**Kick-off: three-way tee for CF40 vacuum lines**

Laboratories and coating-plant builders need to join a chamber, a pump and a gauge or valve at one point of an ultra-high-vacuum line. We want a flanged tee with a straight run and one branch at 90°. Plan for 1,500 a year, at a works cost of at most €75.

**What it mates with**
- All three ports are CF40 to ISO 3669: six holes for M6 or 1/4-28 bolts on a 58.7 mm circle, recess wall 48.3 mm, and a knife tip on 41.9 mm, 0.65 mm below the face, with a 20° outer flank.
- Gaskets are copper, 48.15 × 37 × 2 mm. Users tighten M6 bolts to 10 N·m, until the faces meet.
- Stock bolt sets and covers allow flanges of 70 mm diameter and 13 mm thickness at most.
- Existing pipe layouts fix each face at 62.5 ± 0.5 mm from the centre, square within 1°.
- The chamber's bolt holes straddle the plane in which the branch points. The other two components arrive with their holes at any angle, and must still bolt up.

**Duty**
- Clear bore of at least 30 mm between all ports.
- Pressure down to 1e-12 mbar; leakage under 1e-9 mbar·l/s of helium.
- Repeated bakes at 450 °C, and cooling to liquid-nitrogen temperature.
- Users spray helium from outside, so it must reach each seal with the joint closed.
- A port may carry 8 kg, centred 100 mm beyond its face, with the tee held by one other port.
- Mass at most 1.1 kg, since the tee often hangs from one port.

**Our means**

We have sheet-metal work, TIG and orbital welding, vacuum brazing, milling, grinding, CNC turning (no face-grooving tools), ultrasonic cleaning and helium testing. Tube forming, forging, casting, bellows, ceramics and plating are bought outside, as are catalogue tube fittings.

**Design reasoning**

**What the ports and the bake decide**

The standard fixes the seal, so my freedom lies behind it. Six M6 bolts at 10 N·m give about 6 × 10 / (0.2 × 0.006) = 50 kN a joint. That is the largest load in the product. Air pressure is trivial by comparison.

The bake and the cold rule out polymers and soft solder. I stay with austenitic stainless steel throughout, so the pieces expand nearly alike. Nothing on the vacuum side may trap gas.

**The body**

The 30 mm bore sets the tube. A 1.25 inch tube with 1.65 mm walls has only 28.5 mm inside. A 1.5 inch tube, 38.1 × 1.65, gives 34.8 mm. The next step, 1.75 inch, is 44.5 mm outside and leaves only 1.9 mm a side within the 48.3 mm recess for the metal behind the seal.

I consider boring the body from solid. Even 35 mm square bar with a 30 mm bore weighs (35² − 707) × 132 × 7.9e-6 = 0.54 kg over the run and branch. With about 0.71 kg of flanges, that passes 1.1 kg. Milling the corners away would cure the mass and spend the money. Casting risks pores that leak and hold gas. Two saddle-cut tubes would need a curved seam, dressed inside a narrow bore.

So I buy a standard butt-weld tee in 304L, 57.2 mm from centre to end, with a pulled branch. Its outside blends at 3 mm radius and its inside at 4.65 mm, which keeps the wall even round the bend. It weighs 220 g. I order the ends faced to ±0.1 mm and square within 0.25°, because they place the flanges. The face must lie at 62.5 mm, so each tube end stops 5.3 mm behind it.

The hung load is worst along the run, with the tee held at the far face: 78.5 N × 225 mm = 17.7 N·m. The tube's section modulus is about 1,650 mm³, which gives 10.7 MPa. Allowing five times that at the junction gives 54 MPa, against a yield for 304L of about 170 MPa cold and 90 MPa at 450 °C. The standard wall suffices.

**Holes that won't line up**

Bolt holes repeat every 60°, so a fixed flange can be 30° out. With 6.7 mm holes in both flanges, M6 bolts forgive only about 1.4°. Slots long enough to cover every angle would run into each other and leave nothing for the bolt heads.

Two ports therefore need bolt holes that turn. The third meets a chamber whose holes are known, so it can be a plain welded flange. A third turning port would add a piece and lose the branch's set direction. The price aim settles it: one fixed flange on the run, and turning flanges on the other run port and the branch.

Each turning port has two pieces. A knife-edge insert is welded to the tube, and a loose bolt ring fits round it. The ring's inner shoulder pulls on the insert's back. Tightening the bolts locks the angle by friction, so no catch is needed.

The ring is 12.7 mm thick with its shoulder 7.6 mm behind the face. The insert measures 6.95 mm from back to tip, which puts the tip at 0.65 mm. The two pieces bear on each other between 39.6 and 47.1 mm diameter, or 511 mm²: 98 MPa at 50 kN. Behind the shoulder 5.1 mm of ring remains, and its shear is 50,000 / (π × 48.3 × 5.1) = 65 MPa.

The insert is 48.1 mm across in the 48.3 mm recess. Off the insert, the ring's 39 mm opening hangs 0.45 mm low on the tube. A taper on the insert's back, 0.5 mm in radius by 1.6 mm long, guides it home. The taper also shortens the straight land to 4.2 mm, whose diagonal is 48.28 mm. A full-length land would measure 48.45 mm corner to corner and could jam in a tilted ring.

**Sealing, and finding a leak**

With the faces closed, half the gasket's thickness, 1.0 mm, lies in each recess. The tip at 0.65 mm sinks 0.35 mm into the copper, and the 20° flank pushes copper outward against the wall. The inner floor at 1.2 mm stays clear of the gasket.

Two opposed grooves cross each face, 1 mm wide and 1.3 mm deep. They pass 0.3 mm below the gasket's underside, so helium reaches the seal from outside. They lie midway between bolt holes.

The tube sits in a 38.3 mm socket. I weld only on the vacuum side; a second weld outside would trap gas in the gap. The bore tapers from 36.2 mm to the tube's 34.8 mm over 1.8 mm, and this lip is fused to the tube end. At an assumed 1 mm throat, the hung load bends a port's weld at about 18 MPa, so the single weld is enough if cut samples show that throat.

**Steel and cutting**

The three knife-edge pieces are 316LN: low carbon for welding and baking, nitrogen for strength. The rings are neither welded nor in vacuum, so I draw them in cheaper 304, though its strength in the bake is still open.

At 1,500 tees a year, all three kinds are turned from bar, and the two with bolt holes are then drilled and grooved on the mill. Forging dies would save little on such plain discs. The insert's flank is open at its outer edge, so an ordinary tool turns it. On the fixed flange the recess wall stands round the flank. We have no face-grooving tool, so I rough that flank on the mill and grind face, wall and flank in one chucking. A 0.3 mm root radius gives the wheel its corner. The ring's face, wall and shoulder are also cut in one chucking, since together they place the knife edge.

**Assembly**

The rings go onto their tubes before the inserts; the 39 mm opening can't pass a 48.1 mm insert afterwards. An insert's socket is only 2.3 mm deep, too short to hold it square with 0.2 mm of play. The faced tube end and a jig do that. We tack, fuse all round inside, gauge the three faces, wash, and test with helium. Gaskets and bolts are the user's.

**Check against the brief**

- CF40 interface: met in the nominal sizes: six 6.7 mm holes on 58.7 mm, wall 48.3 mm, tip 41.9 mm across and 0.65 mm deep, flank 20°. Flanges are 69.5 mm across and 12.7 mm thick, within 70 and 13 mm.
- Centre to face and squareness: to be gauged on each tee, to 62.5 ± 0.25 mm and 0.5°, inside the limits asked.
- Holes at any angle: met. Both rings turn all round, and the fixed flange's holes straddle the branch plane.
- Bore: met, 34.8 mm at the narrowest for 30 mm asked.
- Mass: met, 0.93 kg of the 1.1 kg allowed.
- Hung load: met in the tube by calculation, at 54 MPa with the junction's allowance against 90 MPa hot yield; weld penetration is to be tested on cut samples.
- Helium access: met at all three faces.
- Pressure and leakage: to be tested. I set 5e-10 mbar·l/s as the pass limit for every tee.
- Bake and cold: not shown. The welded pieces' steels suit both, but the rings' estimated stress exceeds 304's yield at 450 °C. Once the rings are strengthened, repeated cycles are to be tested on bolted joints.
- €75: not costed. The bought body and single fixed flange serve it, but purchases and shop hours, with the strengthened rings, must be added up before release.

Some weak spots stay open. I estimate 150 to 195 MPa in the rings as they dish, close to 304's 205 MPa cold yield. They may yield beside the holes, and yield strength falls in a bake; the closed faces limit the dishing. At 450 °C 304 has only about 110 MPa left, so a baked ring may yield further and could slacken its grip on the gasket. Rings of 304 are usual on CF flanges baked at 450 °C, but that doesn't answer the sum. The ring needs a steel that is stronger when hot, more metal behind its shoulder, or both, and a new stress calculation ahead of the bake test. With its tolerances, the ring has 0.20 to 0.28 mm of play, so an insert can sit up to 0.14 mm off its ring's centre, and the gasket has play of its own in the recess; joints must be leak-tested at the worst offset. A ring slides back about 30 mm for inspection, but that leaves the edge exposed to knocks, so a cap for handling has yet to be specified. Two rings drawn back together meet after 15 mm. Grinding the fixed flange costs an operation that a face-grooving tool would save.

design.py (build123d, millimetres) builds the pieces and their assembly, and ends with product, the parts list, where each made piece names the folder of its shop programs. Its other words: bodies: what moves as one, the first standing still; joins: how the copies of a body hold; joints: a tree, each at 0 in the pose drawn; stops: copies that meet at the end of a range; order: each copy with the way it comes from, and how far; show: about six seconds of the product at work; part_of: the larger machine; yearly: how many are made in a year; spec: the ratings, loads, sizes and flows of such a product; tolerances: datums, sizes and fits that matter, by piece.

FILE: design.py
"""CF40 equal tee for ultra-high vacuum: one fixed and two rotatable flanges, welded to a standard tube tee."""
from math import radians, tan

from build123d import *


# Body: the standard butt-weld tee for 1.5 inch tube (pattern 7W, 2.25 inch from centre to end), with a pulled branch
TUBE_END = 57.2
TUBE_D = 38.1
TUBE_WALL = 1.65
BLEND_R = 3
TUBE_CHAMFER = 0.1  # the deburred end clears the socket's corner

# CF40 (2.75 inch) flange, with the bolt pattern of ISO 3669
FLANGE_D = 69.5
FLANGE_T = 12.7
BOLT_CIRCLE = 58.7
BOLT_COUNT = 6
BOLT_HOLE_D = 6.7  # clears M6 and 1/4-28
HOLE_CHAMFER = 0.25
RIM_CHAMFER = 0.6
RIM_GROOVE_W = 0.8
RIM_GROOVE_DEPTH = 0.2
LEAK_GROOVE_W = 1  # alike on all three faces
LEAK_GROOVE_DEPTH = 1.3  # passes under the gasket, which lies 1 deep

# CF40 seal to ISO 3669, for a copper gasket of 48.15 x 37 x 2; depths are from the flange's face
RECESS_D = 48.3
KNIFE_D = 41.9
KNIFE_DEPTH = 0.65
KNIFE_ANGLE = 20
FLOOR_DEPTH = 1.2
LIP_D = 36.2
RECESS_CHAMFER = 0.2
ROOT_R = 0.3  # between flank and wall of the fixed flange, below the gasket

# Weld socket, and the insert's seat in its ring
SOCKET_D = 38.3  # takes 1.5 inch tube
TUBE_SETBACK = 5.3
WELD_LIP = 1.8  # the cone in the bore that is fused to the tube's end
SHOULDER_DEPTH = 7.6
INSERT_PLAY = 0.2  # the ring still turns after the insert is welded
INSERT_LEAD = 1.6  # leaves a land whose diagonal is under RECESS_D, so it can't wedge across a cocked ring
INSERT_TAPER = 0.5  # picks up a ring that hangs on the tube
RING_OPENING_D = 39
OPENING_CHAMFER = 0.5
EDGE_BREAK = 0.3
CORNER_R = 0.2

# Degrees by which each ring's leak grooves stand off level
LEFT_RING_TURN = -2
BRANCH_RING_TURN = 44

TUBE_BORE = TUBE_D - 2 * TUBE_WALL
CENTRE_TO_FACE = TUBE_END + TUBE_SETBACK
INSERT_D = RECESS_D - INSERT_PLAY
FIRST_HOLE = 180 / BOLT_COUNT  # the leak grooves lie midway between holes
ROOT_DEPTH = KNIFE_DEPTH + (RECESS_D - KNIFE_D) / 2 * tan(radians(KNIFE_ANGLE))
AXIS_HEIGHT = FLANGE_D / 2

# Radius and height along a port: weld lip, bore and inner floor; then tip, sealing flank, recess wall and lead-in
THROAT_PROFILE = [(TUBE_BORE / 2, -TUBE_SETBACK), (LIP_D / 2, WELD_LIP - TUBE_SETBACK), (LIP_D / 2, -FLOOR_DEPTH),
                  (KNIFE_D / 2, -FLOOR_DEPTH)]
SEAL_PROFILE = [(KNIFE_D / 2, -KNIFE_DEPTH), (RECESS_D / 2, -ROOT_DEPTH), (RECESS_D / 2, -RECESS_CHAMFER),
                (RECESS_D / 2 + RECESS_CHAMFER, 0)]

TUBE_STEEL = "stainless steel 304L"  # grade
FLANGE_STEEL = "stainless steel 316LN"  # for knife edges that are baked
RING_STEEL = "stainless steel 304"  # unwelded, and outside the vacuum
COLD_C, BAKE_C = -200, 450


def round_edge(part, diameter, depth):
    """The edge of that diameter, so far behind the flange's face."""
    circles = part.edges().filter_by(GeomType.CIRCLE)
    return [e for e in circles if abs(2 * e.radius - diameter) + abs(e.arc_center.Z + depth) < 0.01]


def tee_form(diameter, blend):
    """The run along X, blended into the branch along Z: the outside of the wall, or the room within it."""
    with BuildPart() as form:
        with BuildSketch(Plane.YZ.rotated((-90, 0, 0))):
            Circle(diameter / 2)
        extrude(amount=TUBE_END, both=True)
        with BuildSketch():
            Circle(diameter / 2)
        extrude(amount=TUBE_END)
        fillet(form.edges().filter_by(GeomType.ELLIPSE), blend)
    return form.part


def bolt_disc():
    """What fixed flange and bolt ring share: rim, bolt holes and leak grooves. The face lies at z = 0."""
    with BuildPart() as disc:
        with BuildSketch():
            Circle(FLANGE_D / 2)
        extrude(amount=-FLANGE_T)
        chamfer(disc.edges().filter_by(GeomType.CIRCLE), RIM_CHAMFER)
        with BuildSketch(Plane.XZ), Locations((FLANGE_D / 2, -FLANGE_T / 2)):
            Rectangle(2 * RIM_GROOVE_DEPTH, RIM_GROOVE_W)
        revolve(axis=Axis.Z, mode=Mode.SUBTRACT)
        with PolarLocations(BOLT_CIRCLE / 2, BOLT_COUNT, FIRST_HOLE):
            Hole(BOLT_HOLE_D / 2)
        chamfer(disc.edges(Select.LAST).filter_by(GeomType.CIRCLE), HOLE_CHAMFER)
        with BuildSketch():
            Rectangle(FLANGE_D, LEAK_GROOVE_W)
            Circle(RECESS_D / 2 - ROOT_R, mode=Mode.SUBTRACT)
        extrude(amount=-LEAK_GROOVE_DEPTH, mode=Mode.SUBTRACT)
    return disc.part


def seal_and_socket(back, root_r=0):
    """The room that is cut out of a knife-edge piece whose back lies so far behind the face."""
    with BuildPart() as room:
        with BuildSketch(Plane.XZ) as section:
            Polygon((0, 0), (0, -back), (SOCKET_D / 2 + EDGE_BREAK, -back), (SOCKET_D / 2, EDGE_BREAK - back),
                    (SOCKET_D / 2, -TUBE_SETBACK), *THROAT_PROFILE, *SEAL_PROFILE, align=None)
            fillet(section.vertices().sort_by_distance((SOCKET_D / 2, -TUBE_SETBACK))[0], CORNER_R)
            if root_r:
                fillet(section.vertices().sort_by_distance((RECESS_D / 2, -ROOT_DEPTH))[0], root_r)
        revolve(axis=Axis.Z)
    return room.part


def make_weld_tee():
    with BuildPart() as tee:
        add(tee_form(TUBE_D, BLEND_R))
        chamfer(tee.faces().filter_by(GeomType.PLANE).edges(), TUBE_CHAMFER)
        add(tee_form(TUBE_BORE, BLEND_R + TUBE_WALL), mode=Mode.SUBTRACT)
    return tee.part


def make_fixed_flange():
    with BuildPart() as flange:
        add(bolt_disc())
        add(seal_and_socket(FLANGE_T, ROOT_R), mode=Mode.SUBTRACT)
    return flange.part


def make_knife_edge_insert():
    """Its origin lies in the face of the ring that it sits in."""
    with BuildPart() as insert:
        with BuildSketch():
            Circle(INSERT_D / 2)
        extrude(amount=-SHOULDER_DEPTH)
        chamfer(insert.edges().sort_by(Axis.Z)[0], INSERT_TAPER, INSERT_LEAD, reference=insert.faces().sort_by(Axis.Z)[0])
        add(seal_and_socket(SHOULDER_DEPTH), mode=Mode.SUBTRACT)
    return insert.part


def make_bolt_ring():
    with BuildPart() as ring:
        add(bolt_disc())
        CounterBoreHole(RING_OPENING_D / 2, RECESS_D / 2, SHOULDER_DEPTH)
        CounterSinkHole(RECESS_D / 2, RECESS_D / 2 + RECESS_CHAMFER, SHOULDER_DEPTH, 90)
        fillet(round_edge(ring, RECESS_D, SHOULDER_DEPTH), CORNER_R)
        chamfer(round_edge(ring, RING_OPENING_D, SHOULDER_DEPTH), EDGE_BREAK)
        chamfer(round_edge(ring, RING_OPENING_D, FLANGE_T), OPENING_CHAMFER)
    return ring.part


CENTRE = Pos(0, 0, AXIS_HEIGHT)
TO_BRANCH = CENTRE * Rot(90, 0, 0)
BRANCH_PORT = TO_BRANCH * Pos(0, 0, CENTRE_TO_FACE)
RIGHT_PORT = Rot(0, 0, 90) * BRANCH_PORT
LEFT_PORT = Rot(0, 0, -90) * BRANCH_PORT

if __name__ == "__main__":
    insert, ring = make_knife_edge_insert(), make_bolt_ring()
    assembly = Compound(children=[
        TO_BRANCH * make_weld_tee(),  # Weld tee-1
        RIGHT_PORT * make_fixed_flange(),  # Fixed flange-1
        LEFT_PORT * insert,  # Knife-edge insert-1
        BRANCH_PORT * insert,  # Knife-edge insert-2
        LEFT_PORT * Rot(0, 0, LEFT_RING_TURN) * ring,  # Bolt ring-1
        BRANCH_PORT * Rot(0, 0, BRANCH_RING_TURN) * ring,  # Bolt ring-2
    ])

LEFT = [-CENTRE_TO_FACE, 0, AXIS_HEIGHT]
RIGHT = [CENTRE_TO_FACE, 0, AXIS_HEIGHT]
FRONT = [0, -CENTRE_TO_FACE, AXIS_HEIGHT]
RING_TRAVEL = 29.8  # to the blend, one ring at a time: both drawn back meet each other at 15

# The faces that place the gasket and the knife edge, and how closely they are held
ON_FACE = [0, RECESS_D / 2 + 1, 0]
ON_WALL = [0, RECESS_D / 2, -KNIFE_DEPTH]
ON_FLANK = [0, KNIFE_D / 2 + 0.5, -KNIFE_DEPTH - 0.5 * tan(radians(KNIFE_ANGLE))]
ON_SHOULDER = [0, KNIFE_D / 2 + 1, -SHOULDER_DEPTH]
ON_INSERT = [0, INSERT_D / 2, -TUBE_SETBACK]
WALL_FIT = {"at": ON_WALL, "size": "H8"}
KNIFE_FIT = {"at": [0, KNIFE_D / 2, -(KNIFE_DEPTH + FLOOR_DEPTH) / 2], "size": "JS10", "position": 0.1}
FLANK_FIT = {"at": ON_FLANK, "place": 0.025, "ra": 0.8}  # the whole cone up to the tip: circular lay, and no mark across it
HOLE_FITS = [{"at": list(hole.position - Vector(0, 0, FLANGE_T / 2)), "d": BOLT_HOLE_D, "size": "H12", "position": 0.15}
             for hole in PolarLocations(BOLT_CIRCLE / 2, BOLT_COUNT, FIRST_HOLE)]
SOCKET_FIT = {"at": [0, SOCKET_D / 2, -TUBE_SETBACK - 1], "size": "H10"}

product = {
    "name": "CF40 flanged three-way vacuum tee",
    "yearly": 1500,
    "part_of": "ultra-high-vacuum system",
    "pieces": {
        # Ordered with its three ends faced after forming, to +-0.1 from the centre and square within 0.25 deg
        "Weld tee": {"bought": f"butt-weld tube tee 7W, {TUBE_D} x {TUBE_WALL}, {TUBE_END} centre to end, bead blasted, bore Ra 0.8",
                     "material": TUBE_STEEL, "finish": "matt stainless steel", "grams": 220},
        # Its sealing flank is ground, for want of a face-grooving tool to turn it
        "Fixed flange": {"folder": "fixed_flange", "material": FLANGE_STEEL, "finish": "stainless steel"},
        "Knife-edge insert": {"folder": "knife_edge_insert", "material": FLANGE_STEEL, "finish": "stainless steel"},
        "Bolt ring": {"folder": "bolt_ring", "material": RING_STEEL, "finish": "stainless steel"},
    },
    "bodies": {"tee": ["Weld tee-1"], "left ring": ["Bolt ring-1"], "branch ring": ["Bolt ring-2"]},
    # The seams are drawn as the edges meet, without their beads
    "joins": [
        ["Fixed flange-1", "Weld tee-1", "weld"],  # the three sockets: TIG all round, on the vacuum side only
        ["Knife-edge insert-1", "Weld tee-1", "weld"],
        ["Knife-edge insert-2", "Weld tee-1", "weld"],
    ],
    # With the tee off the bench, a ring turns all round and slides until the user's six bolts clamp it on its insert.
    # Drawn back off the insert it hangs loose on the tube, not centred as on this joint
    "joints": [
        {"name": "left", "type": "turn-slide", "on": "tee", "moves": "left ring", "at": LEFT, "axis": [1, 0, 0], "range": [0, RING_TRAVEL]},
        {"name": "branch", "type": "turn-slide", "on": "tee", "moves": "branch ring", "at": FRONT, "axis": [0, 1, 0], "range": [0, RING_TRAVEL]},
    ],
    "stops": [
        {"joint": "left.slide", "at": 0, "between": ["Bolt ring-1", "Knife-edge insert-1"]},
        {"joint": "left.slide", "at": RING_TRAVEL, "between": ["Bolt ring-1", "Weld tee-1"]},
        {"joint": "branch.slide", "at": 0, "between": ["Bolt ring-2", "Knife-edge insert-2"]},
        {"joint": "branch.slide", "at": RING_TRAVEL, "between": ["Bolt ring-2", "Weld tee-1"]},
    ],
    "order": [
        {"put": ["Weld tee-1"]},
        {"put": ["Fixed flange-1"], "from": [1, 0, 0], "travel": 20},
        {"put": ["Bolt ring-1"], "from": [-1, 0, 0], "travel": 20},
        {"put": ["Knife-edge insert-1"], "from": [-1, 0, 0], "travel": 20},
        {"put": ["Bolt ring-2"], "from": [0, -1, 0], "travel": 20},
        {"put": ["Knife-edge insert-2"], "from": [0, -1, 0], "travel": 20},
    ],
    "show": [
        {"move": {"branch.slide": 12, "left.slide": 12}, "seconds": 1},
        {"move": {"branch.slide": 24}, "seconds": 0.8},
        {"move": {"branch.turn": 180, "left.turn": 180}, "seconds": 2},
        {"move": {"branch.slide": 0, "left.slide": 0}, "seconds": 1.2},
        {"move": {"branch.turn": 180 + BRANCH_RING_TURN, "left.turn": 180 + LEFT_RING_TURN}, "seconds": 1},
    ],
    "tolerances": {
        "Fixed flange": {"general": "ISO 2768-mK", "datums": [ON_FACE, ON_WALL], "features": [
            WALL_FIT, KNIFE_FIT, FLANK_FIT, SOCKET_FIT, *HOLE_FITS]},
        "Knife-edge insert": {"general": "ISO 2768-fH", "datums": [ON_SHOULDER, ON_INSERT], "features": [
            {"at": ON_INSERT, "size": "h8"}, KNIFE_FIT, FLANK_FIT, SOCKET_FIT]},
        "Bolt ring": {"general": "ISO 2768-mK", "datums": [ON_FACE, ON_WALL], "features": [
            WALL_FIT, {"at": ON_SHOULDER, "place": 0.025}, *HOLE_FITS]},
    },
    "spec": {
        "size": [2 * CENTRE_TO_FACE, CENTRE_TO_FACE + FLANGE_D / 2, FLANGE_D],
        "grams": 930,
        "mates": [["Fixed flange-1", "CF40 flange", RIGHT, [1, 0, 0]],
                  ["Bolt ring-1", "CF40 flange", LEFT, [-1, 0, 0]],
                  ["Bolt ring-2", "CF40 flange", FRONT, [0, -1, 0]]],
        "vacuum": ["Weld tee-1", "Fixed flange-1", "Knife-edge insert-1", "Knife-edge insert-2"],
        "mbar": 1e-12,
        # Each tee is welded in a jig, then gauged at its three faces and tested with helium
        "centre_to_face": [CENTRE_TO_FACE - 0.25, CENTRE_TO_FACE + 0.25],
        "faces_square_deg": 0.5,
        "helium_leak_mbar_l_s": 5e-10,
        "bake_c": BAKE_C,
        "range_c": [COLD_C, BAKE_C],
        "celsius": [COLD_C, BAKE_C],
        # Nitrogen at 1 bar is the vented state; at work the bores hold vacuum
        "flows": [{"of": "nitrogen", "bar": 1, "in": port, "out": RIGHT, "bore": 34.5} for port in (LEFT, FRONT)],
        "loads": [{"in": "Weld tee-1", "bar": 1},  # the air presses from outside
                  {"on": "Knife-edge insert-2", "newtons": 100, "way": [0, 0, -1], "at": FRONT}],  # a valve or gauge on the branch
        # The bolts' 50 kN close within each port, through a gasket and a mate that are not drawn, and are not listed
    },
}
